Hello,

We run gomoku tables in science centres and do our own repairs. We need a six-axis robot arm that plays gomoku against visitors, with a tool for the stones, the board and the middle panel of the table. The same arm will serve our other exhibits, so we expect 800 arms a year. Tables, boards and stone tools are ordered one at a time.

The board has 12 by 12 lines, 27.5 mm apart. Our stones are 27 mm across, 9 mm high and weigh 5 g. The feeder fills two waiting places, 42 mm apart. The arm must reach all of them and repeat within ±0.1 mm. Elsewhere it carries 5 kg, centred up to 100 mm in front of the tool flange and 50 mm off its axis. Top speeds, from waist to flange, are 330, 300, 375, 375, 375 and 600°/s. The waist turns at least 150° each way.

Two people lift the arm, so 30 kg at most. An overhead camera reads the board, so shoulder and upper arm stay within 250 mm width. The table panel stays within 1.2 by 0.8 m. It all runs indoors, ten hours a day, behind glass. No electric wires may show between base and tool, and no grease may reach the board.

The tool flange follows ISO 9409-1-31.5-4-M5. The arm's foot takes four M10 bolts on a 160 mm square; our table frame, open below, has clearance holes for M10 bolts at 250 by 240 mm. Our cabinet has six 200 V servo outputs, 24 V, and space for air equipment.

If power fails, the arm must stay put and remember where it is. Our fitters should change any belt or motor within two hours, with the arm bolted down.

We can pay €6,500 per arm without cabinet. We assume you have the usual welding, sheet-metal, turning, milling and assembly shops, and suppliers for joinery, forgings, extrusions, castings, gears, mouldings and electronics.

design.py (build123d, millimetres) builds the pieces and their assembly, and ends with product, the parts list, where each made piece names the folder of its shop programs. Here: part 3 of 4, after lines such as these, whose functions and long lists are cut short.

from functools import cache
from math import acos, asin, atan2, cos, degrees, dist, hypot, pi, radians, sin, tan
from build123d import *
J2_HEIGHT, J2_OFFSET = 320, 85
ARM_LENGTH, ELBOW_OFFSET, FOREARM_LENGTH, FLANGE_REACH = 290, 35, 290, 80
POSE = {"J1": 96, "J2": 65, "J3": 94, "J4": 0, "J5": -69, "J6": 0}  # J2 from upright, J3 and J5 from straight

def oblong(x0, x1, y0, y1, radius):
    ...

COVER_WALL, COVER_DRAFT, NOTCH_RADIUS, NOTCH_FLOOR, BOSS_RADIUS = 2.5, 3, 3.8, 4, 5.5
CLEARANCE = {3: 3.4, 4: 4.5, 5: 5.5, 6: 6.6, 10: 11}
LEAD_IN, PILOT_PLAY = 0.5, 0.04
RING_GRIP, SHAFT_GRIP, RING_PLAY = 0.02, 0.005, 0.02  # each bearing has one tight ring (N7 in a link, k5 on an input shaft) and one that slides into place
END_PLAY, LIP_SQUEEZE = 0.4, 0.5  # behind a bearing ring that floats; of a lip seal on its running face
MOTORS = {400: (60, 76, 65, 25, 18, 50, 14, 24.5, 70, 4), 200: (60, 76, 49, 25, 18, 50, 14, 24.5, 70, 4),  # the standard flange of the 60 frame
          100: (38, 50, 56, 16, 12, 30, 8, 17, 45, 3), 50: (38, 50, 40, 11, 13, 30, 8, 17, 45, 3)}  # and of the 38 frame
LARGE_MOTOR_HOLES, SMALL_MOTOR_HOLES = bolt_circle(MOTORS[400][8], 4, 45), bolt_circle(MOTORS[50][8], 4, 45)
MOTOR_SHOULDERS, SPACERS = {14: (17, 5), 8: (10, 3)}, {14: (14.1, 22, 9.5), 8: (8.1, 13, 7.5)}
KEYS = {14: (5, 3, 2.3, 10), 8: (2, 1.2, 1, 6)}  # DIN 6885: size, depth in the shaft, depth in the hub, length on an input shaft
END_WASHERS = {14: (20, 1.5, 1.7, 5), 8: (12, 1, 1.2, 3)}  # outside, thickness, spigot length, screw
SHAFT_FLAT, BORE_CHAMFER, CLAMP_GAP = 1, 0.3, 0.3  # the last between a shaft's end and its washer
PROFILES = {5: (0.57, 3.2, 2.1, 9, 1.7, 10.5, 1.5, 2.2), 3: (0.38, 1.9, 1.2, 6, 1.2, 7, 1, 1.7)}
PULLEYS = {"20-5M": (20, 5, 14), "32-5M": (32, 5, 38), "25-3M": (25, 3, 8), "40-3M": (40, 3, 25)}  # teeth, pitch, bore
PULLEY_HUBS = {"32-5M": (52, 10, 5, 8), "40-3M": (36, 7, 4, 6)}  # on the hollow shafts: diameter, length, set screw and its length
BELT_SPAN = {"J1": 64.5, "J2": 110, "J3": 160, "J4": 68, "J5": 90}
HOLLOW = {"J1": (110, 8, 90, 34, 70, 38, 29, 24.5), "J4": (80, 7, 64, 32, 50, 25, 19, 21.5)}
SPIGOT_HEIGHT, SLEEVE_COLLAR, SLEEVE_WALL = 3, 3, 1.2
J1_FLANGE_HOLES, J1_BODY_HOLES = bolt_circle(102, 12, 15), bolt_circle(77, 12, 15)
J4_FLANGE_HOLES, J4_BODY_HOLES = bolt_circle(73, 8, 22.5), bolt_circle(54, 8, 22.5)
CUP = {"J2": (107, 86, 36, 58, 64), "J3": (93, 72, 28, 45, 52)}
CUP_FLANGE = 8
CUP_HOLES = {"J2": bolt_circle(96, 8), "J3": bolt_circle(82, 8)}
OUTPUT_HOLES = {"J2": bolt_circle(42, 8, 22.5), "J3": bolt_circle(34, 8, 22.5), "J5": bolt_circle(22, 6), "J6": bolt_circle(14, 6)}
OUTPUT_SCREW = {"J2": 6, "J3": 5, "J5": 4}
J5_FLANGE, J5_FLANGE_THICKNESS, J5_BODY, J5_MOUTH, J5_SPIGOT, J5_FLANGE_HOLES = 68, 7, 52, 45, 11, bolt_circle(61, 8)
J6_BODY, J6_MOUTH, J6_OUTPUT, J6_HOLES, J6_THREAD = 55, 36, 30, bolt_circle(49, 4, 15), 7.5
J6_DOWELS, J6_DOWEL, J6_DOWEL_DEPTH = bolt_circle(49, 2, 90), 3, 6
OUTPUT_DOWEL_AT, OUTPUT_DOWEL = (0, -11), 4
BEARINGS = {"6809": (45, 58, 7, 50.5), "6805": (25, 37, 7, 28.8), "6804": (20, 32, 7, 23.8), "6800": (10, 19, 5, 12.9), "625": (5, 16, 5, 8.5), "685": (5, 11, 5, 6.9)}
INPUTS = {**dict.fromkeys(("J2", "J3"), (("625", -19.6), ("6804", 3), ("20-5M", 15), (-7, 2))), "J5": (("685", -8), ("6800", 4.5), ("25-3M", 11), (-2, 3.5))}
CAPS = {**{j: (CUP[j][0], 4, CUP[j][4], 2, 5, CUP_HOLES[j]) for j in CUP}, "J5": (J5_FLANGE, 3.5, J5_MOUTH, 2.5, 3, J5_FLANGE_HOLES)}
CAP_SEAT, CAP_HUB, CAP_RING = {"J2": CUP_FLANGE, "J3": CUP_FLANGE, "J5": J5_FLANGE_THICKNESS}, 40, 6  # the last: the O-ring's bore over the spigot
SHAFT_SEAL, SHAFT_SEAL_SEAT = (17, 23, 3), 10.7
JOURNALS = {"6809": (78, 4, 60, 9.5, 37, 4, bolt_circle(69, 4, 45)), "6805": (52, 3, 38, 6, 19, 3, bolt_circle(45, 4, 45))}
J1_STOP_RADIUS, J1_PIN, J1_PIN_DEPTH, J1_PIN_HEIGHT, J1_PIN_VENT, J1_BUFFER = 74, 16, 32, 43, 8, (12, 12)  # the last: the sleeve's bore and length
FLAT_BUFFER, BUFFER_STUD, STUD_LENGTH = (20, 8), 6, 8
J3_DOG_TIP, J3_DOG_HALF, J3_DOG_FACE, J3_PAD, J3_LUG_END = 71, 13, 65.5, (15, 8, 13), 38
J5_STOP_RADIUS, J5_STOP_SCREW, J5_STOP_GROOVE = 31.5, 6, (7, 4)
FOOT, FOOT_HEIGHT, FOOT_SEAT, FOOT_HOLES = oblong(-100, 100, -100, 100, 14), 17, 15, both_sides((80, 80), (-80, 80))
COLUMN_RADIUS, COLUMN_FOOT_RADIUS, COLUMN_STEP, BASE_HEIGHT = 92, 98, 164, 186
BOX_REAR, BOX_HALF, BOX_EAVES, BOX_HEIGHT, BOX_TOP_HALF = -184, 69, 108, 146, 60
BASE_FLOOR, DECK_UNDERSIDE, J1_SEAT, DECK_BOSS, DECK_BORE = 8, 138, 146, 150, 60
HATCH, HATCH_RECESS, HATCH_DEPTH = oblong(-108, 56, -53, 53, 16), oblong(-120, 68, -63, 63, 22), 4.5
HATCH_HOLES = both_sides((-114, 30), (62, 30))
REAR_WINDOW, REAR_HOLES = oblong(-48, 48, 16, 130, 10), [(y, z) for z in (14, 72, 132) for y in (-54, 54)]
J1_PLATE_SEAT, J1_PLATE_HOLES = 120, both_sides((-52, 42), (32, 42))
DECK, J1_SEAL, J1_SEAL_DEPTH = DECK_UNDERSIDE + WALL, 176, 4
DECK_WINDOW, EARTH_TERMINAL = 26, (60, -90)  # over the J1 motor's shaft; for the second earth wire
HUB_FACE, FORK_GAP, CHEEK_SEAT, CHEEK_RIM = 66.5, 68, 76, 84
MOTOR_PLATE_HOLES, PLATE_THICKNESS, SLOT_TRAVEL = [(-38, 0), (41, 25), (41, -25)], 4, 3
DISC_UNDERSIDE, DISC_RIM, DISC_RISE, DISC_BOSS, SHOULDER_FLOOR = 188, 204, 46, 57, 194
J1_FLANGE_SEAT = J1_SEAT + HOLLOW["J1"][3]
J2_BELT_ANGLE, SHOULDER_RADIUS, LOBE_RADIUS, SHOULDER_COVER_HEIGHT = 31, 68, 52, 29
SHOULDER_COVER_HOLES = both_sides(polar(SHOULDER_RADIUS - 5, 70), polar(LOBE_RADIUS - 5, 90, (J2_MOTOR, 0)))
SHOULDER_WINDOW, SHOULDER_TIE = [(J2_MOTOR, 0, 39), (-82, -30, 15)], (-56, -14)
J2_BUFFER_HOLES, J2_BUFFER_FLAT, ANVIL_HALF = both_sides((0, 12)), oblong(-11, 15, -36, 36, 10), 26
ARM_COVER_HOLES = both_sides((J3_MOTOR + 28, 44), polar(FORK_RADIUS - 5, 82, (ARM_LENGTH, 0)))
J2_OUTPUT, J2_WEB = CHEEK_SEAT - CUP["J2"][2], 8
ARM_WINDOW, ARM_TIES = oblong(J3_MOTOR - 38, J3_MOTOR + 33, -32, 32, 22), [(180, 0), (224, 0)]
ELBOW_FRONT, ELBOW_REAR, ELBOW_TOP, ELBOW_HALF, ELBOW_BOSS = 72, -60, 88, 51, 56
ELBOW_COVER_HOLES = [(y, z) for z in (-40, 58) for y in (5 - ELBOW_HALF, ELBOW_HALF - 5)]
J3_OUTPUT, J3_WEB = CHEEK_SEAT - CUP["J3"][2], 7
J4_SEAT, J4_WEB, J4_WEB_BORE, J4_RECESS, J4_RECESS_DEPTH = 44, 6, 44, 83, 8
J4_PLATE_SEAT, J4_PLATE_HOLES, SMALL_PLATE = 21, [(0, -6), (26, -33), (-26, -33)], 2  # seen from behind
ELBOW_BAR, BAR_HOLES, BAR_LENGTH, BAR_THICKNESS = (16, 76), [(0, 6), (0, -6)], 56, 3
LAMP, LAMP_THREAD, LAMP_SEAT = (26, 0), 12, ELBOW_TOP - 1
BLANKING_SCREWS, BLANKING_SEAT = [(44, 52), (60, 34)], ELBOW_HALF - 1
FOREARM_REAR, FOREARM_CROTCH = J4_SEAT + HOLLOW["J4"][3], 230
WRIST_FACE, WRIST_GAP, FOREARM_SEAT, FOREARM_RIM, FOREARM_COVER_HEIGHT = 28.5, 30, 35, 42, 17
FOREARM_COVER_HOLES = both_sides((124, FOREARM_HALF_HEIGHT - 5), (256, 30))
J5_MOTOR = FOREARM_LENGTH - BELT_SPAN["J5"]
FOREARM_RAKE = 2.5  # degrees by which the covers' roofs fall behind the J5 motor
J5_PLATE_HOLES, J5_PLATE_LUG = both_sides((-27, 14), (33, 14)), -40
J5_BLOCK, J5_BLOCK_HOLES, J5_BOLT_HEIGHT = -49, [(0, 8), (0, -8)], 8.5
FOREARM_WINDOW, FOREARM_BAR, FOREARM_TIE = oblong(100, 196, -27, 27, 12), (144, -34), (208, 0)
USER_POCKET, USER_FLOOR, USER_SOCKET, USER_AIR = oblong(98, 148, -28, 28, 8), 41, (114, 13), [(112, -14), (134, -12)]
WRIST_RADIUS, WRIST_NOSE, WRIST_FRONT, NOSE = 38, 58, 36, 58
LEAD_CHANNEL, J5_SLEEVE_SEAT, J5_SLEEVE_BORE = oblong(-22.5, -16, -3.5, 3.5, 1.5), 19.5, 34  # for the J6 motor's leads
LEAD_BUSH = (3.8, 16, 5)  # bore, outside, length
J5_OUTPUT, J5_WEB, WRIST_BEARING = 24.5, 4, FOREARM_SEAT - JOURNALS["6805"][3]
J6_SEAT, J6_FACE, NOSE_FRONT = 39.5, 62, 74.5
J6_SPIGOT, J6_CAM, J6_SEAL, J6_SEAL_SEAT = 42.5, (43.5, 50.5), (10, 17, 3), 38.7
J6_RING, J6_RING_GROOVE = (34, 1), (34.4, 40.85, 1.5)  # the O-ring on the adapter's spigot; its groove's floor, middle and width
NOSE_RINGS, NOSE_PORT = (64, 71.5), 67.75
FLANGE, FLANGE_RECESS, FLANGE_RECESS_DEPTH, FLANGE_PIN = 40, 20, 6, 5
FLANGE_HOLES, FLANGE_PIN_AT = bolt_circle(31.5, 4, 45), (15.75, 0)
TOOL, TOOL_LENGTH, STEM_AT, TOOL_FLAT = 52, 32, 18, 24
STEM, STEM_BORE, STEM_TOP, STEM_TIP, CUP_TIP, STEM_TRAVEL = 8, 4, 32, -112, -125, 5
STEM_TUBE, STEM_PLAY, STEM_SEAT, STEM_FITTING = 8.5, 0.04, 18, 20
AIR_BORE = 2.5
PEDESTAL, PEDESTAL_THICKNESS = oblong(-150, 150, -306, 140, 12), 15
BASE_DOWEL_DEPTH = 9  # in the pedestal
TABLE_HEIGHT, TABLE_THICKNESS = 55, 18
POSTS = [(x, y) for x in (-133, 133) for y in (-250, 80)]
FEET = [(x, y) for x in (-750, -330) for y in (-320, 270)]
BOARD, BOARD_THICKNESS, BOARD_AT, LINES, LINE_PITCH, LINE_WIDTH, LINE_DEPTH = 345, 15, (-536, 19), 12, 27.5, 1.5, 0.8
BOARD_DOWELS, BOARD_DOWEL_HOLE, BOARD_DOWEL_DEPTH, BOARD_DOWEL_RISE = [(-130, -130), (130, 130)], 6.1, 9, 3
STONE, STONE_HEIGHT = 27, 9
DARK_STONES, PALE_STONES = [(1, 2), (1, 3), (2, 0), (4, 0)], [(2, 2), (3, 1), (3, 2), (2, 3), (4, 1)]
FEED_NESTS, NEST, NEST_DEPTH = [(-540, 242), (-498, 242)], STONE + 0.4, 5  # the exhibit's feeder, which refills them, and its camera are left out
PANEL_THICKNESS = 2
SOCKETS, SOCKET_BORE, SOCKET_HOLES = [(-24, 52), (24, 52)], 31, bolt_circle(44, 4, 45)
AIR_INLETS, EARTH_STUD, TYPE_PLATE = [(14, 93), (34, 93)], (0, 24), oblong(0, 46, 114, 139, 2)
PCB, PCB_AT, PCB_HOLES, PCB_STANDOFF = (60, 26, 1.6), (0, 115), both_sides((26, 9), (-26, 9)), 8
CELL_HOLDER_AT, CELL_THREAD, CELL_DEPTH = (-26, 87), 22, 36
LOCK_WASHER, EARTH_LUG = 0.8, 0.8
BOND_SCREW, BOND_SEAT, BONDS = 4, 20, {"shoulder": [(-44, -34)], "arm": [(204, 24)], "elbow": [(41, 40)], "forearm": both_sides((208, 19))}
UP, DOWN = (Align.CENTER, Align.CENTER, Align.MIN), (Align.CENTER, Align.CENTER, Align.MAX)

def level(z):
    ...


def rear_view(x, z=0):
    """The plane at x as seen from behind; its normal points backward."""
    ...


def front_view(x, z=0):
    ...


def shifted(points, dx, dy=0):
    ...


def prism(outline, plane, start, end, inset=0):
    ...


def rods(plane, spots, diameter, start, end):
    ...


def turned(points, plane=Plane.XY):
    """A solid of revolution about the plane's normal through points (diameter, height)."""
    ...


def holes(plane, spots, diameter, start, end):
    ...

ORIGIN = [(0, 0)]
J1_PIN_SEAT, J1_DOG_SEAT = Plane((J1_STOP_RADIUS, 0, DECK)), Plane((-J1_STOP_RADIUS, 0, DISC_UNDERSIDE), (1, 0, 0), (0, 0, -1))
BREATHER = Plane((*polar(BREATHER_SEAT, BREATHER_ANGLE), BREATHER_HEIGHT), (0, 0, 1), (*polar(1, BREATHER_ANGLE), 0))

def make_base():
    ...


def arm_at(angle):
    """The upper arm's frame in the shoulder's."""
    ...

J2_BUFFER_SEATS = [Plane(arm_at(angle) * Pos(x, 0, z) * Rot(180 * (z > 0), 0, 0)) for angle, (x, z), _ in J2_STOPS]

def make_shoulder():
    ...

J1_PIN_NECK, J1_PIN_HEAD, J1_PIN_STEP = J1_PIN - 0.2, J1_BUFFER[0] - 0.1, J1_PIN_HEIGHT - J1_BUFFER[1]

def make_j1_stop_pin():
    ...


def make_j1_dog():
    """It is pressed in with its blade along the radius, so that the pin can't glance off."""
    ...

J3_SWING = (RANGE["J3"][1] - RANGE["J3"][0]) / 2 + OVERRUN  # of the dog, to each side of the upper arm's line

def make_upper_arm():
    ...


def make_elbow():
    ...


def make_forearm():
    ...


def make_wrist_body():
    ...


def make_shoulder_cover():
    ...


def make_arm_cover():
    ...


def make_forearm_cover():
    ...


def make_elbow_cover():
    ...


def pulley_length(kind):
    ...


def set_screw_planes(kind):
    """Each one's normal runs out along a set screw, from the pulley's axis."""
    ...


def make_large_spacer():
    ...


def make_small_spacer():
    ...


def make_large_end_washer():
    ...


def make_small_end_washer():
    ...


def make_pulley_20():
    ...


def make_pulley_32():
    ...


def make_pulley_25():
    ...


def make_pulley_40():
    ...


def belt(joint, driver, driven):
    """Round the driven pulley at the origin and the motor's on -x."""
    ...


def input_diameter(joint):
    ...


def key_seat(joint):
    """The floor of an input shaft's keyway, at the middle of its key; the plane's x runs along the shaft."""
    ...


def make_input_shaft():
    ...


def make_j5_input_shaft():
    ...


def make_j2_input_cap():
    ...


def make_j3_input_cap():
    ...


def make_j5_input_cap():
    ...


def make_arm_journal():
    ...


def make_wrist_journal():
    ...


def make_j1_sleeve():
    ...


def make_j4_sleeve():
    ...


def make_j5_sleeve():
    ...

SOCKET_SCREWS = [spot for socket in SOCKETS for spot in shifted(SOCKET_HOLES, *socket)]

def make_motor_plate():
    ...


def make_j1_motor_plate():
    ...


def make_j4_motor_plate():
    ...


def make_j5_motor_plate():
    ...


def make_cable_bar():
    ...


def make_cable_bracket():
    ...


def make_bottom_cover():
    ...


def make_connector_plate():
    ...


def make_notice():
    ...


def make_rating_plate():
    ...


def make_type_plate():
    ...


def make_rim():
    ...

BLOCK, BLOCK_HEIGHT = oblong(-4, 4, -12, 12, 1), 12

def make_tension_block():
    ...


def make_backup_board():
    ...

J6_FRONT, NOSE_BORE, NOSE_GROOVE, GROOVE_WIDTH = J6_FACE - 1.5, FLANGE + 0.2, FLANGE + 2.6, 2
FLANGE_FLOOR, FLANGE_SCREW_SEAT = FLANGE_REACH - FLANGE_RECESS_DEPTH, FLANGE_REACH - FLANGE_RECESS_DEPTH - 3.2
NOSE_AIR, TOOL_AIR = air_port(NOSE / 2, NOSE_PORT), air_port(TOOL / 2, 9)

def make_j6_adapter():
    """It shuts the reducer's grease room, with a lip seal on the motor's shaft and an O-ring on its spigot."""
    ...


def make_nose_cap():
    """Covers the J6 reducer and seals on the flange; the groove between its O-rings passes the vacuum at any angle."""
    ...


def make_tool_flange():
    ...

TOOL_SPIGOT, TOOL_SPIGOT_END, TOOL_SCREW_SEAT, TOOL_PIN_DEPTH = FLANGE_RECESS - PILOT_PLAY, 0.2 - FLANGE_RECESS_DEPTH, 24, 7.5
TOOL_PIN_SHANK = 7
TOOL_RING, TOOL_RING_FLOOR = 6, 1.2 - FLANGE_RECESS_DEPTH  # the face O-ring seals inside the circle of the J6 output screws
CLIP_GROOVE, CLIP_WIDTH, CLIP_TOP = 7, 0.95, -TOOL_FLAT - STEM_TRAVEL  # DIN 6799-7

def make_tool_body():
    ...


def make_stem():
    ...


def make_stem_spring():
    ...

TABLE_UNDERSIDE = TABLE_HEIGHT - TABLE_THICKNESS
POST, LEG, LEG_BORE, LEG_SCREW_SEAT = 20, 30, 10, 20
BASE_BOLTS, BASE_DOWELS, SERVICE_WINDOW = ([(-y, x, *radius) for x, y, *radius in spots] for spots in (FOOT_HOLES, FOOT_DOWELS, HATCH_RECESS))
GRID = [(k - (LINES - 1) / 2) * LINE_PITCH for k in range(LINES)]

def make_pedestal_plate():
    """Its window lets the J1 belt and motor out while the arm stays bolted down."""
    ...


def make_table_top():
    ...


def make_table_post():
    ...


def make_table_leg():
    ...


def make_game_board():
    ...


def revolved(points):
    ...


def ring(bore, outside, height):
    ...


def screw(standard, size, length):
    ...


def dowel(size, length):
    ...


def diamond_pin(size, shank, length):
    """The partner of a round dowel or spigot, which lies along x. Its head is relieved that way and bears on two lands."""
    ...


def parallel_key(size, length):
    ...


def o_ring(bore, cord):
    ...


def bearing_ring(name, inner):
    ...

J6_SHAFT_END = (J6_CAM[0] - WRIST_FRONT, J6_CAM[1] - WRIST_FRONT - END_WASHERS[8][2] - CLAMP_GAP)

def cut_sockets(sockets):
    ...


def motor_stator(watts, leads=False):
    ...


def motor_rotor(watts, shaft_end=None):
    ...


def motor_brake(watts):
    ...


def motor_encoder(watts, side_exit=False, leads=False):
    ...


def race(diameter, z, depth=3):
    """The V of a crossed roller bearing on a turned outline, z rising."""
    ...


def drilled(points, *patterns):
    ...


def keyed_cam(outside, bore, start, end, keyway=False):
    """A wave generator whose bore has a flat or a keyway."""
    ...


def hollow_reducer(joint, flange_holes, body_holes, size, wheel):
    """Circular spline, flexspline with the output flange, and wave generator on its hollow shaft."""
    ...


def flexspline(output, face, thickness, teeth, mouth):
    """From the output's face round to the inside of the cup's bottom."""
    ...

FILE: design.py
def spline_bore(output, front, back, teeth):
    d = output + 0.02
    return [(d, front), *race(d, back - 3), (d, back - 0.5), (teeth, back - 0.5)]


def spline_mouth(joint, teeth):
    """From the teeth over the cap's seat and its O-ring groove to the underside of the flange."""
    (flange, _, mouth, spigot, _, _), face = CAPS[joint], CAP_SEAT[joint]
    inner, outer = mouth + CAP_RING - 0.4, mouth + CAP_RING + 3.6
    return [(teeth, face - spigot - 0.3), (mouth, face - spigot - 0.3), (mouth, face), (inner, face), (inner, face - 1.2), (outer, face - 1.2), (outer, face), (flange, face), (flange, 0)]


def pilot_seat(joint):
    """The blind seat in a flexspline's boss, in which the pilot bearing's outer ring slides."""
    name, low = INPUTS[joint][0]
    _, outside, width, _ = BEARINGS[name]
    floor = low - END_PLAY
    return [(outside + 1, low + width + LEAD_IN), (outside + RING_PLAY, low + width), (outside + RING_PLAY, floor), (outside - 2, floor), (outside - 2, floor - 1), (0, floor - 1)]


def cup_reducer(joint):
    _, body, length, output, mouth = CUP[joint]
    d, teeth, front, pilot = body - PILOT_PLAY, mouth - 2, 3 - length, pilot_seat(joint)
    spline = drilled([*spline_bore(output, front, 12 - length, teeth), *spline_mouth(joint, teeth), (d, 0), (d, front + LEAD_IN), (d - 1, front)], (CUP_HOLES[joint], CLEARANCE[5], 0, CUP_FLANGE))
    cup = drilled([(0, -length), *flexspline(output, -length, 12, teeth, 5), (24, 12.6 - length), (24, pilot[0][1]), *pilot], (OUTPUT_HOLES[joint], OUTPUT_SCREW[joint], -length, 11 - length))
    return spline, cup, keyed_cam(teeth - 1.6, input_diameter(joint), *INPUTS[joint][3])


J5_FACE, J5_THREAD, J5_HUB = J5_OUTPUT - FOREARM_SEAT, 7, 37


def j5_reducer():
    """A flat size 17 set in a housing built to the robot maker's order."""
    face, d, teeth = J5_FACE, J5_BODY - PILOT_PLAY, J5_MOUTH - 2
    spline = drilled([*spline_bore(J5_HUB, face + 0.6, face + 7.4, teeth), *spline_mouth("J5", teeth), (d, 0), (d, face + 1.1), (d - 1, face + 0.6)], (J5_FLANGE_HOLES, CLEARANCE[3], 0, J5_FLANGE_THICKNESS))
    cup = drilled([(0, face - 3), (J5_SPIGOT - PILOT_PLAY, face - 3), (J5_SPIGOT - PILOT_PLAY, face), *flexspline(J5_HUB, face, 7.4, teeth, 3.8), *pilot_seat("J5")],
                  (OUTPUT_HOLES["J5"], OUTPUT_SCREW["J5"], face, face + J5_THREAD))
    return spline, cup, keyed_cam(teeth - 1.6, input_diameter("J5"), *INPUTS["J5"][3])


def j6_reducer():
    """Its output faces down, like those of J2, J3 and J5. The wave generator goes in through the mouth, on the motor's shaft."""
    face, front, teeth, cam = J6_SEAT - J6_FACE - 2, J6_SEAT - J6_FRONT, J6_MOUTH, [J6_SEAT - z for z in J6_CAM[::-1]]
    screws, pin = ([(x, -y) for x, y in spots] for spots in (J6_HOLES, [OUTPUT_DOWEL_AT]))
    spline = drilled([*spline_bore(J6_OUTPUT, front, face + 10, teeth), (teeth, -LEAD_IN), (teeth + LEAD_IN, 0), (J6_BODY, 0), (J6_BODY, front)],
                     (screws, CLEARANCE[3], front, 0), (J6_DOWELS, J6_DOWEL, -J6_DOWEL_DEPTH - 1.5, 0))
    cup = drilled([(0, face), *flexspline(J6_OUTPUT, face, 10, teeth, cam[1]), (0, face + 10.6)], (OUTPUT_HOLES["J6"], 3, face, face + 7), (pin, OUTPUT_DOWEL, face, face + OUTPUT_DOWEL + 1))
    return spline, cup, keyed_cam(teeth - 1.6, MOTORS[50][6], *cam, keyway=True)


# ---------------------------------------------------------------- seals, stops, electrics and air
def make_j1_seal():
    lip, skirt = DISC_UNDERSIDE - BASE_HEIGHT + LIP_SQUEEZE, J1_SEAL + 0.8
    return revolved([(J1_SEAL - 6, -J1_SEAL_DEPTH), (skirt, -J1_SEAL_DEPTH), (skirt, 0), (J1_SEAL + 6, 0), (J1_SEAL + 7, lip), (J1_SEAL + 5, lip), (J1_SEAL + 2, 1), (J1_SEAL - 6, 0.5)])


def make_j4_seal():
    gap, bore, skirt = FOREARM_REAR - ELBOW_FRONT, HOLLOW["J4"][0] + 0.6, J4_RECESS + 0.3
    lip = gap + LIP_SQUEEZE
    return revolved([(bore, -3), (skirt, -3), (skirt, 0), (J4_RECESS + 15, 0), (J4_RECESS + 15, gap - 0.5), (J4_RECESS + 1, gap - 0.5), (bore + 1.4, lip), (bore, lip)])


def lip_seal(shaft, outside, width):
    """Its lip faces the grease, at z = 0."""
    return revolved([(shaft - LIP_SQUEEZE, 0.6), (shaft + 1, 0), (shaft + 2, 0), (shaft + 2, width - 1), (outside - 2, width - 1), (outside - 2, 0), (outside + 0.2, 0), (outside + 0.2, width), (shaft + 1, width)])


def buffer(diameter, height):
    return revolved([(0, -STUD_LENGTH), (BUFFER_STUD, -STUD_LENGTH), (BUFFER_STUD, 0), (diameter, 0), (diameter, height - 1), (diameter - 4, height), (0, height)])


def make_j3_buffer():
    with BuildPart() as pad:
        Box(*J3_PAD)
        chamfer(pad.edges().filter_by(Axis.X), 1)
    return pad.part


def make_breather():
    return revolved([(4, -7), (10, -7), (10, 0), (15, 0), (15, 8), (12, 10), (0, 10), (0, 6), (4, 6)])


LAMP_HEADER, USER_HEADER = Plane((0, 0, -12), (1, 0, 0), (0, 0, -1)), Plane((0, 0, -9), (1, 0, 0), (0, 0, -1))


def make_lamp():
    with BuildPart() as lamp:
        add(turned([(0, -12), (LAMP_THREAD, -12), (LAMP_THREAD, 0), (19, 0), (19, 3), (17, 3), (17, 14), (0, 14)]))
        fillet(lamp.edges().filter_by(GeomType.CIRCLE).sort_by(Axis.Z)[-1], 7)
        cut_sockets([(LAMP_HEADER, (6.2, 4.9, 4.7))])  # JST PH 2
    return lamp.part


TIE_HEIGHT, TIE_BRIDGE = 6, 5.8


def make_tie_mount():
    with BuildPart() as mount:
        Box(17, 9, 2, align=UP)
        with Locations((TIE_BRIDGE, 0, 0)):
            Box(5.4, 9, TIE_HEIGHT, align=UP)
        with Locations((TIE_BRIDGE, 0, 2)):
            Box(3.2, 9, 2.4, align=UP, mode=Mode.SUBTRACT)
        Hole(CLEARANCE[3] / 2)
    return mount.part


SOCKET_BACK, SOCKET_FLANGE, SOCKET_FRONT, SOCKET_THREAD = -14, -4, 20, 30
PLUG_KNEE = Plane((0, 0, 16), (1, 0, 0), (0, -1, 1))
PLUG_OUTLET = PLUG_KNEE.offset(24)


def make_panel_socket():
    """Mounted from inside the plate, so that it is wired on the bench."""
    with BuildPart() as socket:
        add(prism(oblong(-20, 20, -20, 20, 4), level(0), SOCKET_FLANGE, 0))
        add(turned([(0, SOCKET_BACK), (SOCKET_THREAD, SOCKET_BACK), (SOCKET_THREAD, SOCKET_FRONT), (26, SOCKET_FRONT), (26, 10), (0, 10)]))
        holes(level(0), SOCKET_HOLES, 3, 0, SOCKET_FLANGE)
    return socket.part


def make_cable_plug():
    """Coupling ring and angled back shell; z = 0 on the socket's mouth."""
    with BuildPart() as plug:
        add(turned([(0, -9), (25.8, -9), (25.8, 0), (SOCKET_THREAD, 0), (SOCKET_THREAD, -10), (36, -10), (36, 3), (34, 4), (27, 4), (27, PLUG_KNEE.origin.Z), (0, PLUG_KNEE.origin.Z)]))
        with Locations(PLUG_KNEE.origin):
            Sphere(14)
        add(turned([(0, 0), (25, 0), (23, 14), (20, 14), (20, 23), (18, 24), (0, 24)], PLUG_KNEE))
    return plug.part


def make_cell_holder():
    """With its screw cap, behind which the cell lies."""
    with BuildPart() as holder:
        add(turned([(0, -CELL_DEPTH), (CELL_THREAD - 2, -CELL_DEPTH), (CELL_THREAD - 2, -10), (CELL_THREAD, -10), (CELL_THREAD, 0), (27, 0), (27, 2), (25, 2), (25, 7), (23, 8), (0, 8)]))
        with Locations((0, 0, 8)):
            Box(14, 2, 4, mode=Mode.SUBTRACT)
    return holder.part


def make_user_socket():
    with BuildPart() as socket:
        add(turned([(0, -9), (16, -9), (16, 0), (20, 0), (20, 3), (16, 3), (16, 13), (14, 14), (0, 14)]))
        cut_sockets([(USER_HEADER, (12.2, 5.4, 4.7))])  # JST PHD 10
    return socket.part


def make_air_bulkhead():
    """Push-in union for 4 mm tube with an M10 body."""
    return revolved([(AIR_BORE, -12), (10, -12), (10, 0), (13, 0), (13, 3), (9, 3), (9, 9), (AIR_BORE, 9)])


@cache
def nut(size, flats, height):
    with BuildPart() as piece:
        with BuildSketch():
            RegularPolygon(flats / 2, 6, major_radius=False)
            Circle(size / 2, mode=Mode.SUBTRACT)
        extrude(amount=height)
    return piece.part


def make_earth_stud():
    return revolved([(0, 0), (4, 0), (4, 7.5), (3.1, 8), (0, 8)])


ELBOW_RISE, ELBOW_REACH = 13, 13

def air_elbow(thread, length):
    """Push-in elbow for 4 mm tube, which leaves along x."""
    outlet = front_view(0, ELBOW_RISE)
    with BuildPart() as fitting:
        add(turned([(0, -length), (thread, -length), (thread, 0), (thread + 4, 0), (thread + 4, 4), (8.6, 4), (8.6, ELBOW_RISE + 4.5), (0, ELBOW_RISE + 4.5)]))
        add(rods(outlet, ORIGIN, 8, 0, ELBOW_REACH))
        holes(level(0), ORIGIN, AIR_BORE, -length, ELBOW_RISE + 1.5)
        holes(outlet, ORIGIN, 2, 0, ELBOW_REACH)
    return fitting.part


def make_nose_fitting():
    return revolved([(AIR_BORE, -3.5), (5, -3.5), (5, 0), (9, 0), (9, 12), (7, 12), (7, 14), (AIR_BORE, 14)])


def make_stem_fitting():
    return revolved([(STEM, 0), (14, 0), (14, 10), (11, 11), (11, 18), (8, 18), (8, STEM_FITTING), (AIR_BORE, STEM_FITTING), (AIR_BORE, STEM_TOP - TOOL_FLAT), (STEM, STEM_TOP - TOOL_FLAT)])


def make_stem_clip():
    with BuildPart() as clip:
        add(ring(CLIP_GROOVE, 14, 0.9))
        Box(8, 5.8, 2, align=(Align.MIN, Align.CENTER, Align.CENTER), mode=Mode.SUBTRACT)
    return clip.part


def make_suction_cup():
    lip, neck = CUP_TIP - STEM_TIP, 0.9 * STEM_TUBE
    return revolved([(neck, 12), (11, 12), (12, -1), (14, -4), (9, -7.5), (14, lip), (12.6, lip), (7, -7.5), (11.5, -4), (STEM_BORE, -1.5), (STEM_BORE, 0), (neck, 0)])


def make_stone():
    with BuildPart() as stone:
        with BuildSketch(Plane.XZ):
            with Locations((0, STONE_HEIGHT / 2 - 1)):
                Ellipse(STONE / 2, STONE_HEIGHT / 2 + 1)
            Rectangle(STONE, STONE, align=Align.MIN, mode=Mode.INTERSECT)
        revolve(axis=Axis.Z)
    return stone.part


def wood_screw(size, length):
    return revolved([(0, -length), (0.08 * size, -length), (size, 1.2 * size - length), (size, -size / 2), (2 * size, 0), (0, 0)])


# ================================================================ the links' places
BASE = Pos(0, 0, PEDESTAL_THICKNESS) * Rot(0, 0, 90)
SHOULDER = BASE * Rot(0, 0, POSE["J1"])
ARM = SHOULDER * arm_at(POSE["J2"])
ELBOW = ARM * Pos(ARM_LENGTH, 0, 0) * Rot(0, POSE["J3"], 0)
FOREARM = ELBOW * Pos(0, 0, ELBOW_OFFSET) * Rot(POSE["J4"], 0, 0)
WRIST = FOREARM * Pos(FOREARM_LENGTH, 0, 0) * Rot(0, POSE["J5"], 0)
HAND = WRIST * Rot(POSE["J6"], 0, 0)
FORK = {"J2": SHOULDER * Pos(J2_OFFSET, 0, J2_HEIGHT) * Rot(0, -J2_BELT_ANGLE, 0), "J3": ARM * Pos(ARM_LENGTH, 0, 0), "J5": FOREARM * Pos(FOREARM_LENGTH, 0, 0)}
FLIP = Rot(180, 0, 0)


def left(y, x=0):
    """On the left of a link, z outward."""
    return Pos(x, y, 0) * Rot(-90, 0, 0)


def right(y, x=0):
    return Pos(x, -y, 0) * Rot(90, 0, 0)


def ahead(x, z=0):
    return Location(front_view(x, z))


def behind(x, z=0):
    return Location(rear_view(x, z))


def on(place, spots, z=0):
    return [place * Pos(x, y, z) for x, y in spots]


def pin_pair(place, spots, z):
    """The places of a dowel and its diamond pin, whose x runs along the line between them."""
    (x0, y0), (x1, y1) = spots
    first, second = on(place, spots, z)
    return first, second * Rot(0, 0, degrees(atan2(y1 - y0, x1 - x0)))


def under(place, spots, z=0):
    return [spot * FLIP for spot in on(place, spots, z)]


SIDES, FORKS = (left, right), ("J2", "J3")
HUB = {"J2": ARM, "J3": ELBOW, "J5": WRIST}
WATTS = {"J1": 400, "J2": 400, "J3": 200, "J4": 100, "J5": 50, "J6": 50}
# Motor pulley and driven pulley
BELTS = {"J1": ("20-5M", "32-5M"), "J2": ("20-5M", "20-5M"), "J3": ("20-5M", "20-5M"), "J4": ("25-3M", "40-3M"), "J5": ("25-3M", "25-3M")}
SHAFT = {j: PULLEYS[BELTS[j][0]][2] for j in BELTS}
MOTOR = {"J1": BASE * Pos(-BELT_SPAN["J1"], 0, J1_PLATE_SEAT - PLATE_THICKNESS), **{j: FORK[j] * left(CHEEK_SEAT, -BELT_SPAN[j]) for j in FORKS},
         "J4": ELBOW * ahead(J4_PLATE_SEAT - SMALL_PLATE, ELBOW_OFFSET - BELT_SPAN["J4"]), "J5": FORK["J5"] * left(FOREARM_SEAT, -BELT_SPAN["J5"]), "J6": WRIST * ahead(WRIST_FRONT)}
GEAR = {"J1": BASE * Pos(0, 0, J1_SEAT), **{j: FORK[j] * left(CHEEK_SEAT) for j in FORKS}, "J4": ELBOW * ahead(J4_SEAT, ELBOW_OFFSET), "J5": FORK["J5"] * left(FOREARM_SEAT), "J6": WRIST * ahead(J6_SEAT) * FLIP}
OUTPUT = {"J1": SHOULDER * Pos(0, 0, J1_SEAT), **{j: HUB[j] * left(CHEEK_SEAT) for j in FORKS}, "J4": FOREARM * ahead(J4_SEAT), "J5": WRIST * left(FOREARM_SEAT), "J6": HAND * ahead(J6_SEAT) * FLIP}
INPUT = {j: GEAR[j] * Rot(0, 0, 180 * (j in HUB)) for j in GEAR}
JOURNAL = {**{j: FORK[j] * right(CHEEK_SEAT) for j in FORKS}, "J5": FORK["J5"] * right(FOREARM_SEAT)}
# The spacer lies between the motor shaft's shoulder and its pulley; at J1 and J4 the pulley comes first
SPACER = {j: MOTOR[j] * Pos(0, 0, MOTOR_SHOULDERS[SHAFT[j]][1] + pulley_length(BELTS[j][0]) * (j in HOLLOW)) for j in BELTS}
DRIVER = {j: MOTOR[j] * Pos(0, 0, MOTOR_SHOULDERS[SHAFT[j]][1] + SPACERS[SHAFT[j]][2] * (j in INPUTS)) for j in BELTS}
DRIVEN_START = {**{j: -HOLLOW[j][7] for j in HOLLOW}, **{j: INPUTS[j][2][1] for j in INPUTS}}
DRIVEN = {j: INPUT[j] * Pos(0, 0, DRIVEN_START[j] + pulley_length(BELTS[j][1])) * FLIP for j in BELTS}
# The end washers by shaft diameter: first those of the motors, then those of the input shafts, and last that of the J6 wave generator
SHAFT_ENDS = {d: [MOTOR[j] * Pos(0, 0, MOTOR_SHOULDERS[d][1] + SPACERS[d][2] + pulley_length(BELTS[j][0])) for j in BELTS if SHAFT[j] == d] + [DRIVEN[j] * FLIP for j in INPUTS if SHAFT[j] == d] for d in KEYS}
SHAFT_ENDS[8].append(WRIST * ahead(J6_CAM[1]))
KEY = {j: INPUT[j] * Location(key_seat(j)) for j in INPUTS}
PILOT_BEARING, CAP_BEARING = ({j: GEAR[j] * Pos(0, 0, INPUTS[j][n][1]) for j in INPUTS} for n in (0, 1))
BELT = {j: DRIVER[j] * Rot(0, 0, 90 * (j == "J4")) * Pos(BELT_SPAN[j], 0, PROFILES[PULLEYS[BELTS[j][0]][1]][6] + 0.25) for j in BELTS}
REAR = BASE * behind(BOX_REAR)
PLUGS = on(REAR, SOCKETS, SOCKET_FRONT)
BACKUP = REAR * Pos(*PCB_AT, PANEL_THICKNESS - PCB_STANDOFF) * FLIP
NOSE_PLACE, FLANGE_PLACE, TOOL_PLACE = WRIST * ahead(0), HAND * ahead(0), HAND * ahead(FLANGE_REACH)
STEM_PLACE = HAND * Pos(FLANGE_REACH + STEM_AT, 0, 0)
NOSE_FITTING, TOOL_FITTING = NOSE_PLACE * Location(NOSE_AIR), TOOL_PLACE * Location(TOOL_AIR)
TENSION_BOLT = MOTOR["J5"] * behind(J5_BLOCK - 4, J5_BOLT_HEIGHT)
TIES = [JOURNAL["J2"] * Pos(*SHOULDER_TIE) * Rot(0, 0, 205), *on(ARM * right(CHEEK_SEAT), ARM_TIES), FOREARM * right(FOREARM_SEAT) * Pos(*FOREARM_TIE) * Rot(0, 0, 180)]
AIR_OUTLETS = [place * Rot(0, 0, -45) for place in on(FOREARM, USER_AIR, USER_FLOOR)]
HOSE_TIE = FOREARM * right(FOREARM_RIM + FOREARM_COVER_HEIGHT) * Pos(215, 12) * Rot(0, 0, -15)
FLOOR_TIE = BASE * Pos(-48, -61, BASE_FLOOR) * Rot(0, 0, -10)
BARS = [ELBOW * behind(ELBOW_REAR) * Pos(*ELBOW_BAR) * Rot(0, 0, -90), FOREARM * right(FOREARM_SEAT) * Pos(*FOREARM_BAR) * Rot(0, 0, 90)]
# Each earth lug's wire leaves along x
LUGS = [spot * Rot(0, 0, turn) for face, link, turn in ((JOURNAL["J2"], "shoulder", 75), (ARM * right(CHEEK_SEAT), "arm", -90), (ELBOW * behind(ELBOW_REAR), "elbow", -110), (FOREARM * right(FOREARM_SEAT), "forearm", 180))
        for spot in on(face, BONDS[link])]
BASE_PINS, J6_PINS = pin_pair(Location(), BASE_DOWELS, PEDESTAL_THICKNESS - BASE_DOWEL_DEPTH), pin_pair(NOSE_PLACE, J6_DOWELS, WRIST_FRONT - J6_DOWEL_DEPTH)
TABLE_TOP, BOARD_TOP = Pos(0, 0, TABLE_HEIGHT), Pos(*BOARD_AT, TABLE_HEIGHT + BOARD_THICKNESS)
WHEELS = {"20-5M": [DRIVER["J1"], DRIVER["J2"], DRIVER["J3"], DRIVEN["J2"], DRIVEN["J3"]], "32-5M": [DRIVEN["J1"]], "25-3M": [DRIVER["J4"], DRIVER["J5"], DRIVEN["J5"]], "40-3M": [DRIVEN["J4"]]}
SET_SCREWS = {kind: [WHEELS[kind][0] * Location(plane.offset(PULLEYS[kind][2] / 2 - SHAFT_FLAT + PULLEY_HUBS[kind][3])) for plane in set_screw_planes(kind)] for kind in PULLEY_HUBS}
J2_BUFFERS = [SHOULDER * Location(plane) for plane in J2_BUFFER_SEATS]
J3_BUFFERS = [FORK["J3"] * right(FORK_GAP - J3_PAD[2] / 2) * Rot(0, 0, side * J3_SWING) * Pos(J3_DOG_TIP - J3_PAD[0] / 2, side * (J3_DOG_HALF + J3_PAD[1] / 2)) for side in (1, -1)]
J5_SLEEVE = WRIST * right(J5_SLEEVE_SEAT) * FLIP
NOTICE_PLACE = FOREARM * left(FOREARM_RIM + FOREARM_COVER_HEIGHT, J5_MOTOR) * Rot(0, -FOREARM_RAKE, 0) * Pos(-J5_MOTOR, 0)
CELL_HOLDER, EARTH_PLACE = REAR * Pos(*CELL_HOLDER_AT, PANEL_THICKNESS), BASE * Pos(*EARTH_TERMINAL, FOOT_HEIGHT)


def point(place, x=0, y=0, z=0):
    return [round(v, 3) for v in (place * Pos(x, y, z)).position]


def way(place, x=0, y=0, z=1):
    return [round(v, 6) for v in ((place * Pos(x, y, z)).position - place.position).normalized()]


if __name__ == "__main__":
    reducer = {"J1": hollow_reducer("J1", J1_FLANGE_HOLES, J1_BODY_HOLES, 4, "32-5M"), "J2": cup_reducer("J2"), "J3": cup_reducer("J3"),
               "J4": hollow_reducer("J4", J4_FLANGE_HOLES, J4_BODY_HOLES, 3, "40-3M"), "J5": j5_reducer(), "J6": j6_reducer()}

    def each(places, piece):
        return [place * piece for place in places]

    assembly = Compound(children=[
        # table and game
        Location() * make_pedestal_plate(),  # Pedestal plate-1
        BASE_PINS[0] * dowel(6, 16),  # Base dowel-1
        BASE_PINS[1] * diamond_pin(6, BASE_DOWEL_DEPTH, 16),  # Base diamond pin-1
        *each(on(Location(), POSTS, PEDESTAL_THICKNESS), make_table_post()),  # Table post
        Pos(0, 0, TABLE_UNDERSIDE) * make_table_top(),  # Table top-1
        *each(under(Location(), POSTS), wood_screw(5, 50)),  # Table screw
        *each(on(Location(), FEET), make_table_leg()),  # Table leg
        *each(under(Location(), FEET, LEG_SCREW_SEAT), wood_screw(4, 30)),  # Leg screw
        TABLE_TOP * make_rim(),  # Rim-1
        *each(on(TABLE_TOP, shifted(BOARD_DOWELS, *BOARD_AT), -BOARD_DOWEL_DEPTH), dowel(6, BOARD_DOWEL_DEPTH + BOARD_DOWEL_RISE)),  # Board dowel
        TABLE_TOP * Pos(*BOARD_AT) * make_game_board(),  # Game board-1
        *each(on(BOARD_TOP, [(GRID[i], GRID[j]) for i, j in DARK_STONES]) + on(TABLE_TOP, FEED_NESTS, -NEST_DEPTH), make_stone()),  # Dark stone
        *each(on(BOARD_TOP, [(GRID[i], GRID[j]) for i, j in PALE_STONES]), make_stone()),  # Pale stone
        # links
        BASE * make_base(),  # Base-1
        SHOULDER * make_shoulder(),  # Shoulder-1
        ARM * make_upper_arm(),  # Upper arm-1
        ELBOW * make_elbow(),  # Elbow-1
        FOREARM * make_forearm(),  # Forearm-1
        WRIST * make_wrist_body(),  # Wrist body-1
        *each(on(BASE, FOOT_HOLES, FOOT_SEAT), ring(10.5, 20, 2)),  # Base washer
        *each(on(BASE, FOOT_HOLES, FOOT_SEAT + 2), screw("ISO4762", 10, 30)),  # Base bolt
        # servo motors
        *each([MOTOR["J1"], MOTOR["J2"]], motor_stator(400)),  # Stator 400 W
        *each([MOTOR["J1"], MOTOR["J2"]], motor_rotor(400)),  # Rotor 400 W
        *each([MOTOR["J1"], MOTOR["J2"]], motor_brake(400)),  # Brake 400 W
        MOTOR["J1"] * motor_encoder(400, side_exit=True),  # Side-exit encoder 400 W-1
        MOTOR["J2"] * motor_encoder(400),  # Encoder 400 W-1
        MOTOR["J3"] * motor_stator(200),  # Stator 200 W-1
        MOTOR["J3"] * motor_rotor(200),  # Rotor 200 W-1
        MOTOR["J3"] * motor_brake(200),  # Brake 200 W-1
        MOTOR["J3"] * motor_encoder(200),  # Encoder 200 W-1
        MOTOR["J4"] * motor_stator(100),  # Stator 100 W-1
        MOTOR["J4"] * motor_rotor(100),  # Rotor 100 W-1
        MOTOR["J4"] * motor_brake(100),  # Brake 100 W-1
        MOTOR["J4"] * motor_encoder(100),  # Encoder 100 W-1
        MOTOR["J5"] * motor_stator(50),  # Stator 50 W-1
        MOTOR["J6"] * motor_stator(50, leads=True),  # Stator 50 W with leads-1
        MOTOR["J5"] * motor_rotor(50),  # Rotor 50 W-1
        MOTOR["J6"] * motor_rotor(50, J6_SHAFT_END),  # Rotor 50 W with seal track-1
        *each([MOTOR["J5"], MOTOR["J6"]], motor_brake(50)),  # Brake 50 W
        MOTOR["J5"] * motor_encoder(50),  # Encoder 50 W-1
        MOTOR["J6"] * motor_encoder(50, leads=True),  # Encoder 50 W with leads-1
        MOTOR["J1"] * Pos(0, 0, PLATE_THICKNESS) * FLIP * make_j1_motor_plate(),  # J1 motor plate-1
        *each([MOTOR[j] for j in FORKS], make_motor_plate()),  # Motor plate
        MOTOR["J4"] * make_j4_motor_plate(),  # J4 motor plate-1
        MOTOR["J5"] * make_j5_motor_plate(),  # J5 motor plate-1
        *each([p for j in ("J1", *FORKS) for p in on(MOTOR[j], LARGE_MOTOR_HOLES, PLATE_THICKNESS)], screw("ISO7380", 4, 10)),  # Large motor screw
        *each([p for j in ("J4", "J5") for p in on(MOTOR[j], SMALL_MOTOR_HOLES, SMALL_PLATE)], screw("ISO7380", 3, 8)),  # Small motor screw
        *each(under(BASE, J1_PLATE_HOLES, J1_PLATE_SEAT - PLATE_THICKNESS), screw("ISO7380", 5, 12)),  # J1 plate screw
        *each([p for j in FORKS for p in on(MOTOR[j], MOTOR_PLATE_HOLES, PLATE_THICKNESS)], screw("ISO7380", 4, 10)),  # Motor plate screw
        *each(on(ELBOW * behind(J4_PLATE_SEAT), J4_PLATE_HOLES, SMALL_PLATE), screw("ISO7380", 4, 10)),  # J4 plate screw
        *each(on(MOTOR["J5"], J5_PLATE_HOLES, SMALL_PLATE), screw("ISO7380", 3, 6)),  # J5 plate screw
        MOTOR["J5"] * Pos(J5_BLOCK, 0) * make_tension_block(),  # Tension block-1
        *each(on(MOTOR["J5"], shifted(J5_BLOCK_HOLES, J5_BLOCK), BLOCK_HEIGHT), screw("ISO7380", 3, 16)),  # Block screw
        TENSION_BOLT * screw("ISO4762", 3, 16),  # Tension bolt-1
        # belts
        *each(WHEELS["20-5M"], make_pulley_20()),  # Pulley 20T
        *each(WHEELS["32-5M"], make_pulley_32()),  # Pulley 32T
        *each(WHEELS["25-3M"], make_pulley_25()),  # Pulley 25T
        *each(WHEELS["40-3M"], make_pulley_40()),  # Pulley 40T
        *each(SET_SCREWS["32-5M"], screw("ISO4026", *PULLEY_HUBS["32-5M"][2:])),  # Set screw 32T
        *each(SET_SCREWS["40-3M"], screw("ISO4026", *PULLEY_HUBS["40-3M"][2:])),  # Set screw 40T
        *each([SPACER[j] for j in ("J1", *FORKS)], make_large_spacer()),  # Large spacer
        *each([SPACER[j] for j in ("J4", "J5")], make_small_spacer()),  # Small spacer
        *each(SHAFT_ENDS[14], make_large_end_washer()),  # Large end washer
        *each(SHAFT_ENDS[8], make_small_end_washer()),  # Small end washer
        *each([end * Pos(0, 0, END_WASHERS[14][1]) for end in SHAFT_ENDS[14]], screw("ISO10642", 5, 12)),  # Large end screw
        *each([end * Pos(0, 0, END_WASHERS[8][1]) for end in SHAFT_ENDS[8]], screw("ISO10642", 3, 8)),  # Small end screw
        *each([KEY[j] for j in FORKS], parallel_key(*KEYS[14][::3])),  # Large key
        KEY["J5"] * parallel_key(*KEYS[8][::3]),  # Small key-1
        BELT["J1"] * belt("J1", *BELTS["J1"][:2]),  # J1 belt-1
        BELT["J2"] * belt("J2", *BELTS["J2"][:2]),  # J2 belt-1
        BELT["J3"] * belt("J3", *BELTS["J3"][:2]),  # J3 belt-1
        BELT["J4"] * belt("J4", *BELTS["J4"][:2]),  # J4 belt-1
        BELT["J5"] * belt("J5", *BELTS["J5"][:2]),  # J5 belt-1
        # J1
        GEAR["J1"] * reducer["J1"][0],  # J1 circular spline-1
        OUTPUT["J1"] * reducer["J1"][1],  # J1 flexspline-1
        INPUT["J1"] * reducer["J1"][2],  # J1 wave generator-1
        *each(under(BASE, J1_BODY_HOLES, DECK_UNDERSIDE), screw("ISO4762", 4, 16)),  # J1 body screw
        *each(under(SHOULDER, J1_FLANGE_HOLES, J1_FLANGE_SEAT - HOLLOW["J1"][1]), screw("ISO4762", 4, 16)),  # J1 flange screw
        SHOULDER * Pos(0, 0, J1_FLANGE_SEAT + SPIGOT_HEIGHT) * make_j1_sleeve(),  # J1 sleeve-1
        BASE * Pos(0, 0, BASE_HEIGHT) * make_j1_seal(),  # J1 seal-1
        BASE * Location(J1_PIN_SEAT) * make_j1_stop_pin(),  # J1 stop pin-1
        BASE * Location(J1_PIN_SEAT.offset(J1_PIN_STEP)) * ring(J1_BUFFER[0], J1_PIN, J1_BUFFER[1]),  # J1 buffer-1
        SHOULDER * Location(J1_DOG_SEAT) * make_j1_dog(),  # J1 dog-1
        BASE * Location(BREATHER) * make_breather(),  # Breather-1
        # J2 and J3
        GEAR["J2"] * reducer["J2"][0],  # J2 circular spline-1
        OUTPUT["J2"] * reducer["J2"][1],  # J2 flexspline-1
        INPUT["J2"] * reducer["J2"][2],  # J2 wave generator-1
        GEAR["J3"] * reducer["J3"][0],  # J3 circular spline-1
        OUTPUT["J3"] * reducer["J3"][1],  # J3 flexspline-1
        INPUT["J3"] * reducer["J3"][2],  # J3 wave generator-1
        *each(under(ARM * left(J2_OUTPUT - J2_WEB), OUTPUT_HOLES["J2"]), screw("ISO4762", 6, 16)),  # J2 output screw
        *each(under(ELBOW * left(J3_OUTPUT - J3_WEB), OUTPUT_HOLES["J3"]), screw("ISO4762", 5, 16)),  # J3 output screw
        *each([INPUT[j] for j in FORKS], make_input_shaft()),  # Input shaft
        *each([PILOT_BEARING[j] for j in FORKS], bearing_ring("625", True)),  # Pilot bearing inner
        *each([PILOT_BEARING[j] for j in FORKS], bearing_ring("625", False)),  # Pilot bearing outer
        *each([CAP_BEARING[j] for j in FORKS], bearing_ring("6804", True)),  # Cap bearing inner
        *each([CAP_BEARING[j] for j in FORKS], bearing_ring("6804", False)),  # Cap bearing outer
        *each([GEAR[j] * Pos(0, 0, SHAFT_SEAL_SEAT) for j in FORKS], lip_seal(*SHAFT_SEAL)),  # Shaft seal
        GEAR["J2"] * Pos(0, 0, CUP_FLANGE - 0.6) * o_ring(CUP["J2"][4] + CAP_RING, 1.5),  # J2 O-ring-1
        GEAR["J3"] * Pos(0, 0, CUP_FLANGE - 0.6) * o_ring(CUP["J3"][4] + CAP_RING, 1.5),  # J3 O-ring-1
        GEAR["J2"] * make_j2_input_cap(),  # J2 input cap-1
        GEAR["J3"] * make_j3_input_cap(),  # J3 input cap-1
        *each([p for j in FORKS for p in on(GEAR[j], CUP_HOLES[j], CUP_FLANGE + CAPS[j][1])], screw("ISO4762", 5, 20)),  # Reducer screw
        *each([HUB[j] * right(HUB_FACE) * FLIP for j in FORKS], bearing_ring("6809", True)),  # Arm bearing inner
        *each([HUB[j] * right(HUB_FACE) * FLIP for j in FORKS], bearing_ring("6809", False)),  # Arm bearing outer
        *each([JOURNAL[j] for j in FORKS], make_arm_journal()),  # Arm journal
        *each([p for j in FORKS for p in on(JOURNAL[j], JOURNALS["6809"][6], JOURNALS["6809"][1])], screw("ISO7380", 4, 12)),  # Arm journal screw
        *each([p for seat in J2_BUFFERS for p in on(seat, J2_BUFFER_HOLES)], buffer(*FLAT_BUFFER)),  # J2 buffer
        *each(J3_BUFFERS, make_j3_buffer()),  # J3 buffer
        # J4
        GEAR["J4"] * reducer["J4"][0],  # J4 circular spline-1
        OUTPUT["J4"] * reducer["J4"][1],  # J4 flexspline-1
        INPUT["J4"] * reducer["J4"][2],  # J4 wave generator-1
        *each(under(GEAR["J4"], J4_BODY_HOLES, -J4_WEB), screw("ISO4762", 3, 12)),  # J4 body screw
        *each(under(FOREARM * ahead(FOREARM_REAR), J4_FLANGE_HOLES, -HOLLOW["J4"][1]), screw("ISO4762", 3, 12)),  # J4 flange screw
        FOREARM * ahead(FOREARM_REAR + SPIGOT_HEIGHT) * make_j4_sleeve(),  # J4 sleeve-1
        ELBOW * ahead(ELBOW_FRONT, ELBOW_OFFSET) * make_j4_seal(),  # J4 seal-1
        # J5
        GEAR["J5"] * reducer["J5"][0],  # J5 circular spline-1
        OUTPUT["J5"] * reducer["J5"][1],  # J5 flexspline-1
        INPUT["J5"] * reducer["J5"][2],  # J5 wave generator-1
        INPUT["J5"] * make_j5_input_shaft(),  # J5 input shaft-1
        PILOT_BEARING["J5"] * bearing_ring("685", True),  # J5 pilot bearing inner-1
        PILOT_BEARING["J5"] * bearing_ring("685", False),  # J5 pilot bearing outer-1
        CAP_BEARING["J5"] * bearing_ring("6800", True),  # J5 cap bearing inner-1
        CAP_BEARING["J5"] * bearing_ring("6800", False),  # J5 cap bearing outer-1
        GEAR["J5"] * Pos(0, 0, J5_FLANGE_THICKNESS - 0.6) * o_ring(J5_MOUTH + CAP_RING, 1.5),  # J5 O-ring-1
        GEAR["J5"] * make_j5_input_cap(),  # J5 input cap-1
        *each(on(GEAR["J5"], J5_FLANGE_HOLES, J5_FLANGE_THICKNESS + CAPS["J5"][1]), screw("ISO7380", 3, 16)),  # J5 flange screw
        *each(under(WRIST * left(J5_OUTPUT - J5_WEB), OUTPUT_HOLES["J5"]), screw("ISO10642", OUTPUT_SCREW["J5"], 10)),  # J5 output screw
        WRIST * right(WRIST_BEARING) * FLIP * bearing_ring("6805", True),  # Wrist bearing inner-1
        WRIST * right(WRIST_BEARING) * FLIP * bearing_ring("6805", False),  # Wrist bearing outer-1
        JOURNAL["J5"] * make_wrist_journal(),  # Wrist journal-1
        *each(on(JOURNAL["J5"], JOURNALS["6805"][6], JOURNALS["6805"][1]), screw("ISO7380", 3, 8)),  # Wrist journal screw
        JOURNAL["J5"] * Pos(-J5_STOP_RADIUS, 0) * screw("ISO4762", J5_STOP_SCREW, 10),  # Wrist stop screw-1
        J5_SLEEVE * make_j5_sleeve(),  # J5 sleeve-1
        J5_SLEEVE * FLIP * ring(*LEAD_BUSH),  # Lead bush-1
        # J6
        NOSE_PLACE * make_j6_adapter(),  # J6 adapter-1
        NOSE_PLACE * Pos(0, 0, J6_SEAL_SEAT + J6_SEAL[2]) * FLIP * lip_seal(*J6_SEAL),  # J6 shaft seal-1
        NOSE_PLACE * Pos(0, 0, J6_RING_GROOVE[1]) * o_ring(*J6_RING),  # J6 O-ring-1
        J6_PINS[0] * dowel(J6_DOWEL, 16),  # J6 dowel-1
        J6_PINS[1] * diamond_pin(J6_DOWEL, J6_DOWEL_DEPTH, 16),  # J6 diamond pin-1
        FLANGE_PLACE * Pos(*OUTPUT_DOWEL_AT, J6_FACE + 2 - OUTPUT_DOWEL) * dowel(OUTPUT_DOWEL, 2 * OUTPUT_DOWEL),  # Flange dowel-1
        *each(on(NOSE_PLACE, SMALL_MOTOR_HOLES, J6_SEAT), screw("ISO10642", 3, 10)),  # J6 motor screw
        GEAR["J6"] * reducer["J6"][0],  # J6 circular spline-1
        OUTPUT["J6"] * reducer["J6"][1],  # J6 flexspline-1
        INPUT["J6"] * reducer["J6"][2],  # J6 wave generator-1
        FLANGE_PLACE * make_tool_flange(),  # Tool flange-1
        *each(on(FLANGE_PLACE, OUTPUT_HOLES["J6"], FLANGE_SCREW_SEAT), screw("ISO4762", 3, 12)),  # J6 output screw
        NOSE_PLACE * make_nose_cap(),  # Nose cap-1
        *each([NOSE_PLACE * Pos(0, 0, z) for z in NOSE_RINGS], o_ring(FLANGE, 1.5)),  # Nose O-ring
        *each(on(NOSE_PLACE, J6_HOLES, NOSE_FRONT), screw("ISO4762", 3, 45)),  # Nose screw
        NOSE_FITTING * make_nose_fitting(),  # Nose fitting-1
        # suction tool
        TOOL_PLACE * make_tool_body(),  # Tool body-1
        TOOL_PLACE * Pos(0, 0, (TOOL_RING_FLOOR - FLANGE_RECESS_DEPTH) / 2) * o_ring(3, 1.5),  # Tool O-ring-1
        TOOL_PLACE * Pos(*FLANGE_PIN_AT, TOOL_PIN_SHANK) * FLIP * diamond_pin(FLANGE_PIN, TOOL_PIN_SHANK, 12),  # Tool dowel-1
        *each(on(TOOL_PLACE, FLANGE_HOLES, TOOL_SCREW_SEAT), screw("ISO4762", 5, 30)),  # Tool screw
        TOOL_FITTING * air_elbow(5, 3.5),  # Tool fitting-1
        STEM_PLACE * make_stem(),  # Stem-1
        STEM_PLACE * Pos(0, 0, CLIP_TOP) * FLIP * make_stem_clip(),  # Stem clip-1
        STEM_PLACE * Pos(0, 0, CLIP_TOP) * make_stem_spring(),  # Stem spring-1
        STEM_PLACE * Pos(0, 0, TOOL_FLAT) * make_stem_fitting(),  # Stem fitting-1
        STEM_PLACE * Pos(0, 0, STEM_TIP) * make_suction_cup(),  # Suction cup-1
        # electrics and air
        REAR * make_connector_plate(),  # Connector plate-1
        *each(on(REAR, REAR_HOLES, PANEL_THICKNESS), screw("ISO7380", 4, 8)),  # Connector plate screw
        REAR * Pos(*SOCKETS[1]) * make_panel_socket(),  # Power socket-1

        REAR * Pos(*SOCKETS[0]) * make_panel_socket(),  # Signal socket-1
        *each(PLUGS, make_cable_plug()),  # Cable plug
        *each(on(REAR, SOCKET_SCREWS, PANEL_THICKNESS), screw("ISO7380", 3, 6)),  # Socket screw
        REAR * Pos(*EARTH_STUD, PANEL_THICKNESS) * FLIP * make_earth_stud(),  # Earth stud-1
        REAR * Pos(*EARTH_STUD) * FLIP * ring(4.3, 8, LOCK_WASHER),  # Earth lock washer-1
        REAR * Pos(*EARTH_STUD, -LOCK_WASHER - EARTH_LUG) * FLIP * nut(4, 7, 3.2),  # Earth nut-1
        EARTH_PLACE * ring(5.3, 10, LOCK_WASHER),  # Earth terminal washer-1
        EARTH_PLACE * Pos(0, 0, LOCK_WASHER + EARTH_LUG) * screw("ISO4762", 5, 12),  # Earth terminal screw-1
        *each(LUGS, ring(4.3, 8, LOCK_WASHER)),  # Bond washer
        *each([lug * Pos(0, 0, LOCK_WASHER + EARTH_LUG) for lug in LUGS], screw("ISO7380", BOND_SCREW, 8)),  # Bond screw
        CELL_HOLDER * make_cell_holder(),  # Cell holder-1
        REAR * Pos(*CELL_HOLDER_AT) * FLIP * nut(CELL_THREAD, 25, 4),  # Cell holder nut-1
        *each(on(REAR, AIR_INLETS, PANEL_THICKNESS), make_air_bulkhead()),  # Air inlet
        *each(under(REAR, AIR_INLETS), nut(10, 13, 3)),  # Inlet nut
        *each(under(REAR, shifted(PCB_HOLES, *PCB_AT), PANEL_THICKNESS), ring(3, 4.2, PCB_STANDOFF)),  # Standoff
        BACKUP * make_backup_board(),  # Backup board-1
        *each(on(BACKUP, PCB_HOLES, PCB[2]), screw("ISO7380", 3, 6)),  # Board screw
        *each(TIES, make_tie_mount()),  # Tie mount
        *each([tie * Pos(0, 0, 2) for tie in TIES], screw("ISO7380", 3, 6)),  # Tie mount screw
        *each([HOSE_TIE, FLOOR_TIE], make_tie_mount()),  # Adhesive mount
        BARS[0] * make_cable_bar(),  # Cable bar-1
        BARS[1] * Pos(0, 0, BAR_THICKNESS) * FLIP * make_cable_bracket(),  # Cable bracket-1
        *each([p for bar in BARS for p in on(bar, BAR_HOLES, BAR_THICKNESS)], screw("ISO7380", 3, 8)),  # Bar screw
        ELBOW * Pos(*LAMP, LAMP_SEAT) * make_lamp(),  # Lamp-1
        FOREARM * Pos(*USER_SOCKET, USER_FLOOR) * make_user_socket(),  # User socket-1
        *each(AIR_OUTLETS, air_elbow(10, 8)),  # Air outlet
        # covers
        BASE * Pos(0, 0, HATCH_DEPTH) * FLIP * make_bottom_cover(),  # Bottom cover-1
        *each(under(BASE, HATCH_HOLES, HATCH_DEPTH - PANEL_THICKNESS), screw("ISO7380", 3, 6)),  # Bottom cover screw
        *each([FORK["J2"] * side(CHEEK_RIM) for side in SIDES], make_shoulder_cover()),  # Shoulder cover
        *each([p for side in SIDES for p in on(FORK["J2"] * side(CHEEK_RIM), SHOULDER_COVER_HOLES, NOTCH_FLOOR)], screw("ISO4762", 3, 10)),  # Shoulder cover screw
        *each([ARM * side(CHEEK_RIM) for side in SIDES], make_arm_cover()),  # Arm cover
        *each([p for side in SIDES for p in on(ARM * side(CHEEK_RIM), ARM_COVER_HOLES, NOTCH_FLOOR)], screw("ISO4762", 3, 10)),  # Arm cover screw
        ELBOW * behind(ELBOW_REAR) * make_elbow_cover(),  # Elbow cover-1
        *each(on(ELBOW * behind(ELBOW_REAR), ELBOW_COVER_HOLES, NOTCH_FLOOR), screw("ISO4762", 3, 10)),  # Elbow cover screw
        *each([FOREARM * side(FOREARM_RIM) for side in SIDES], make_forearm_cover()),  # Forearm cover
        *each([p for side in SIDES for p in on(FOREARM * side(FOREARM_RIM), FOREARM_COVER_HOLES, NOTCH_FLOOR)], screw("ISO4762", 3, 10)),  # Forearm cover screw
        *each(on(ELBOW * left(BLANKING_SEAT), [(x, -z) for x, z in BLANKING_SCREWS]), screw("ISO4762", 5, 6)),  # Blanking screw
        ELBOW * Pos(0, 0, LAMP_SEAT) * make_rating_plate(),  # Rating plate-1
        REAR * Pos(0, 0, PANEL_THICKNESS) * make_type_plate(),  # Type plate-1
        NOTICE_PLACE * make_notice(),  # Notice-1
    ])
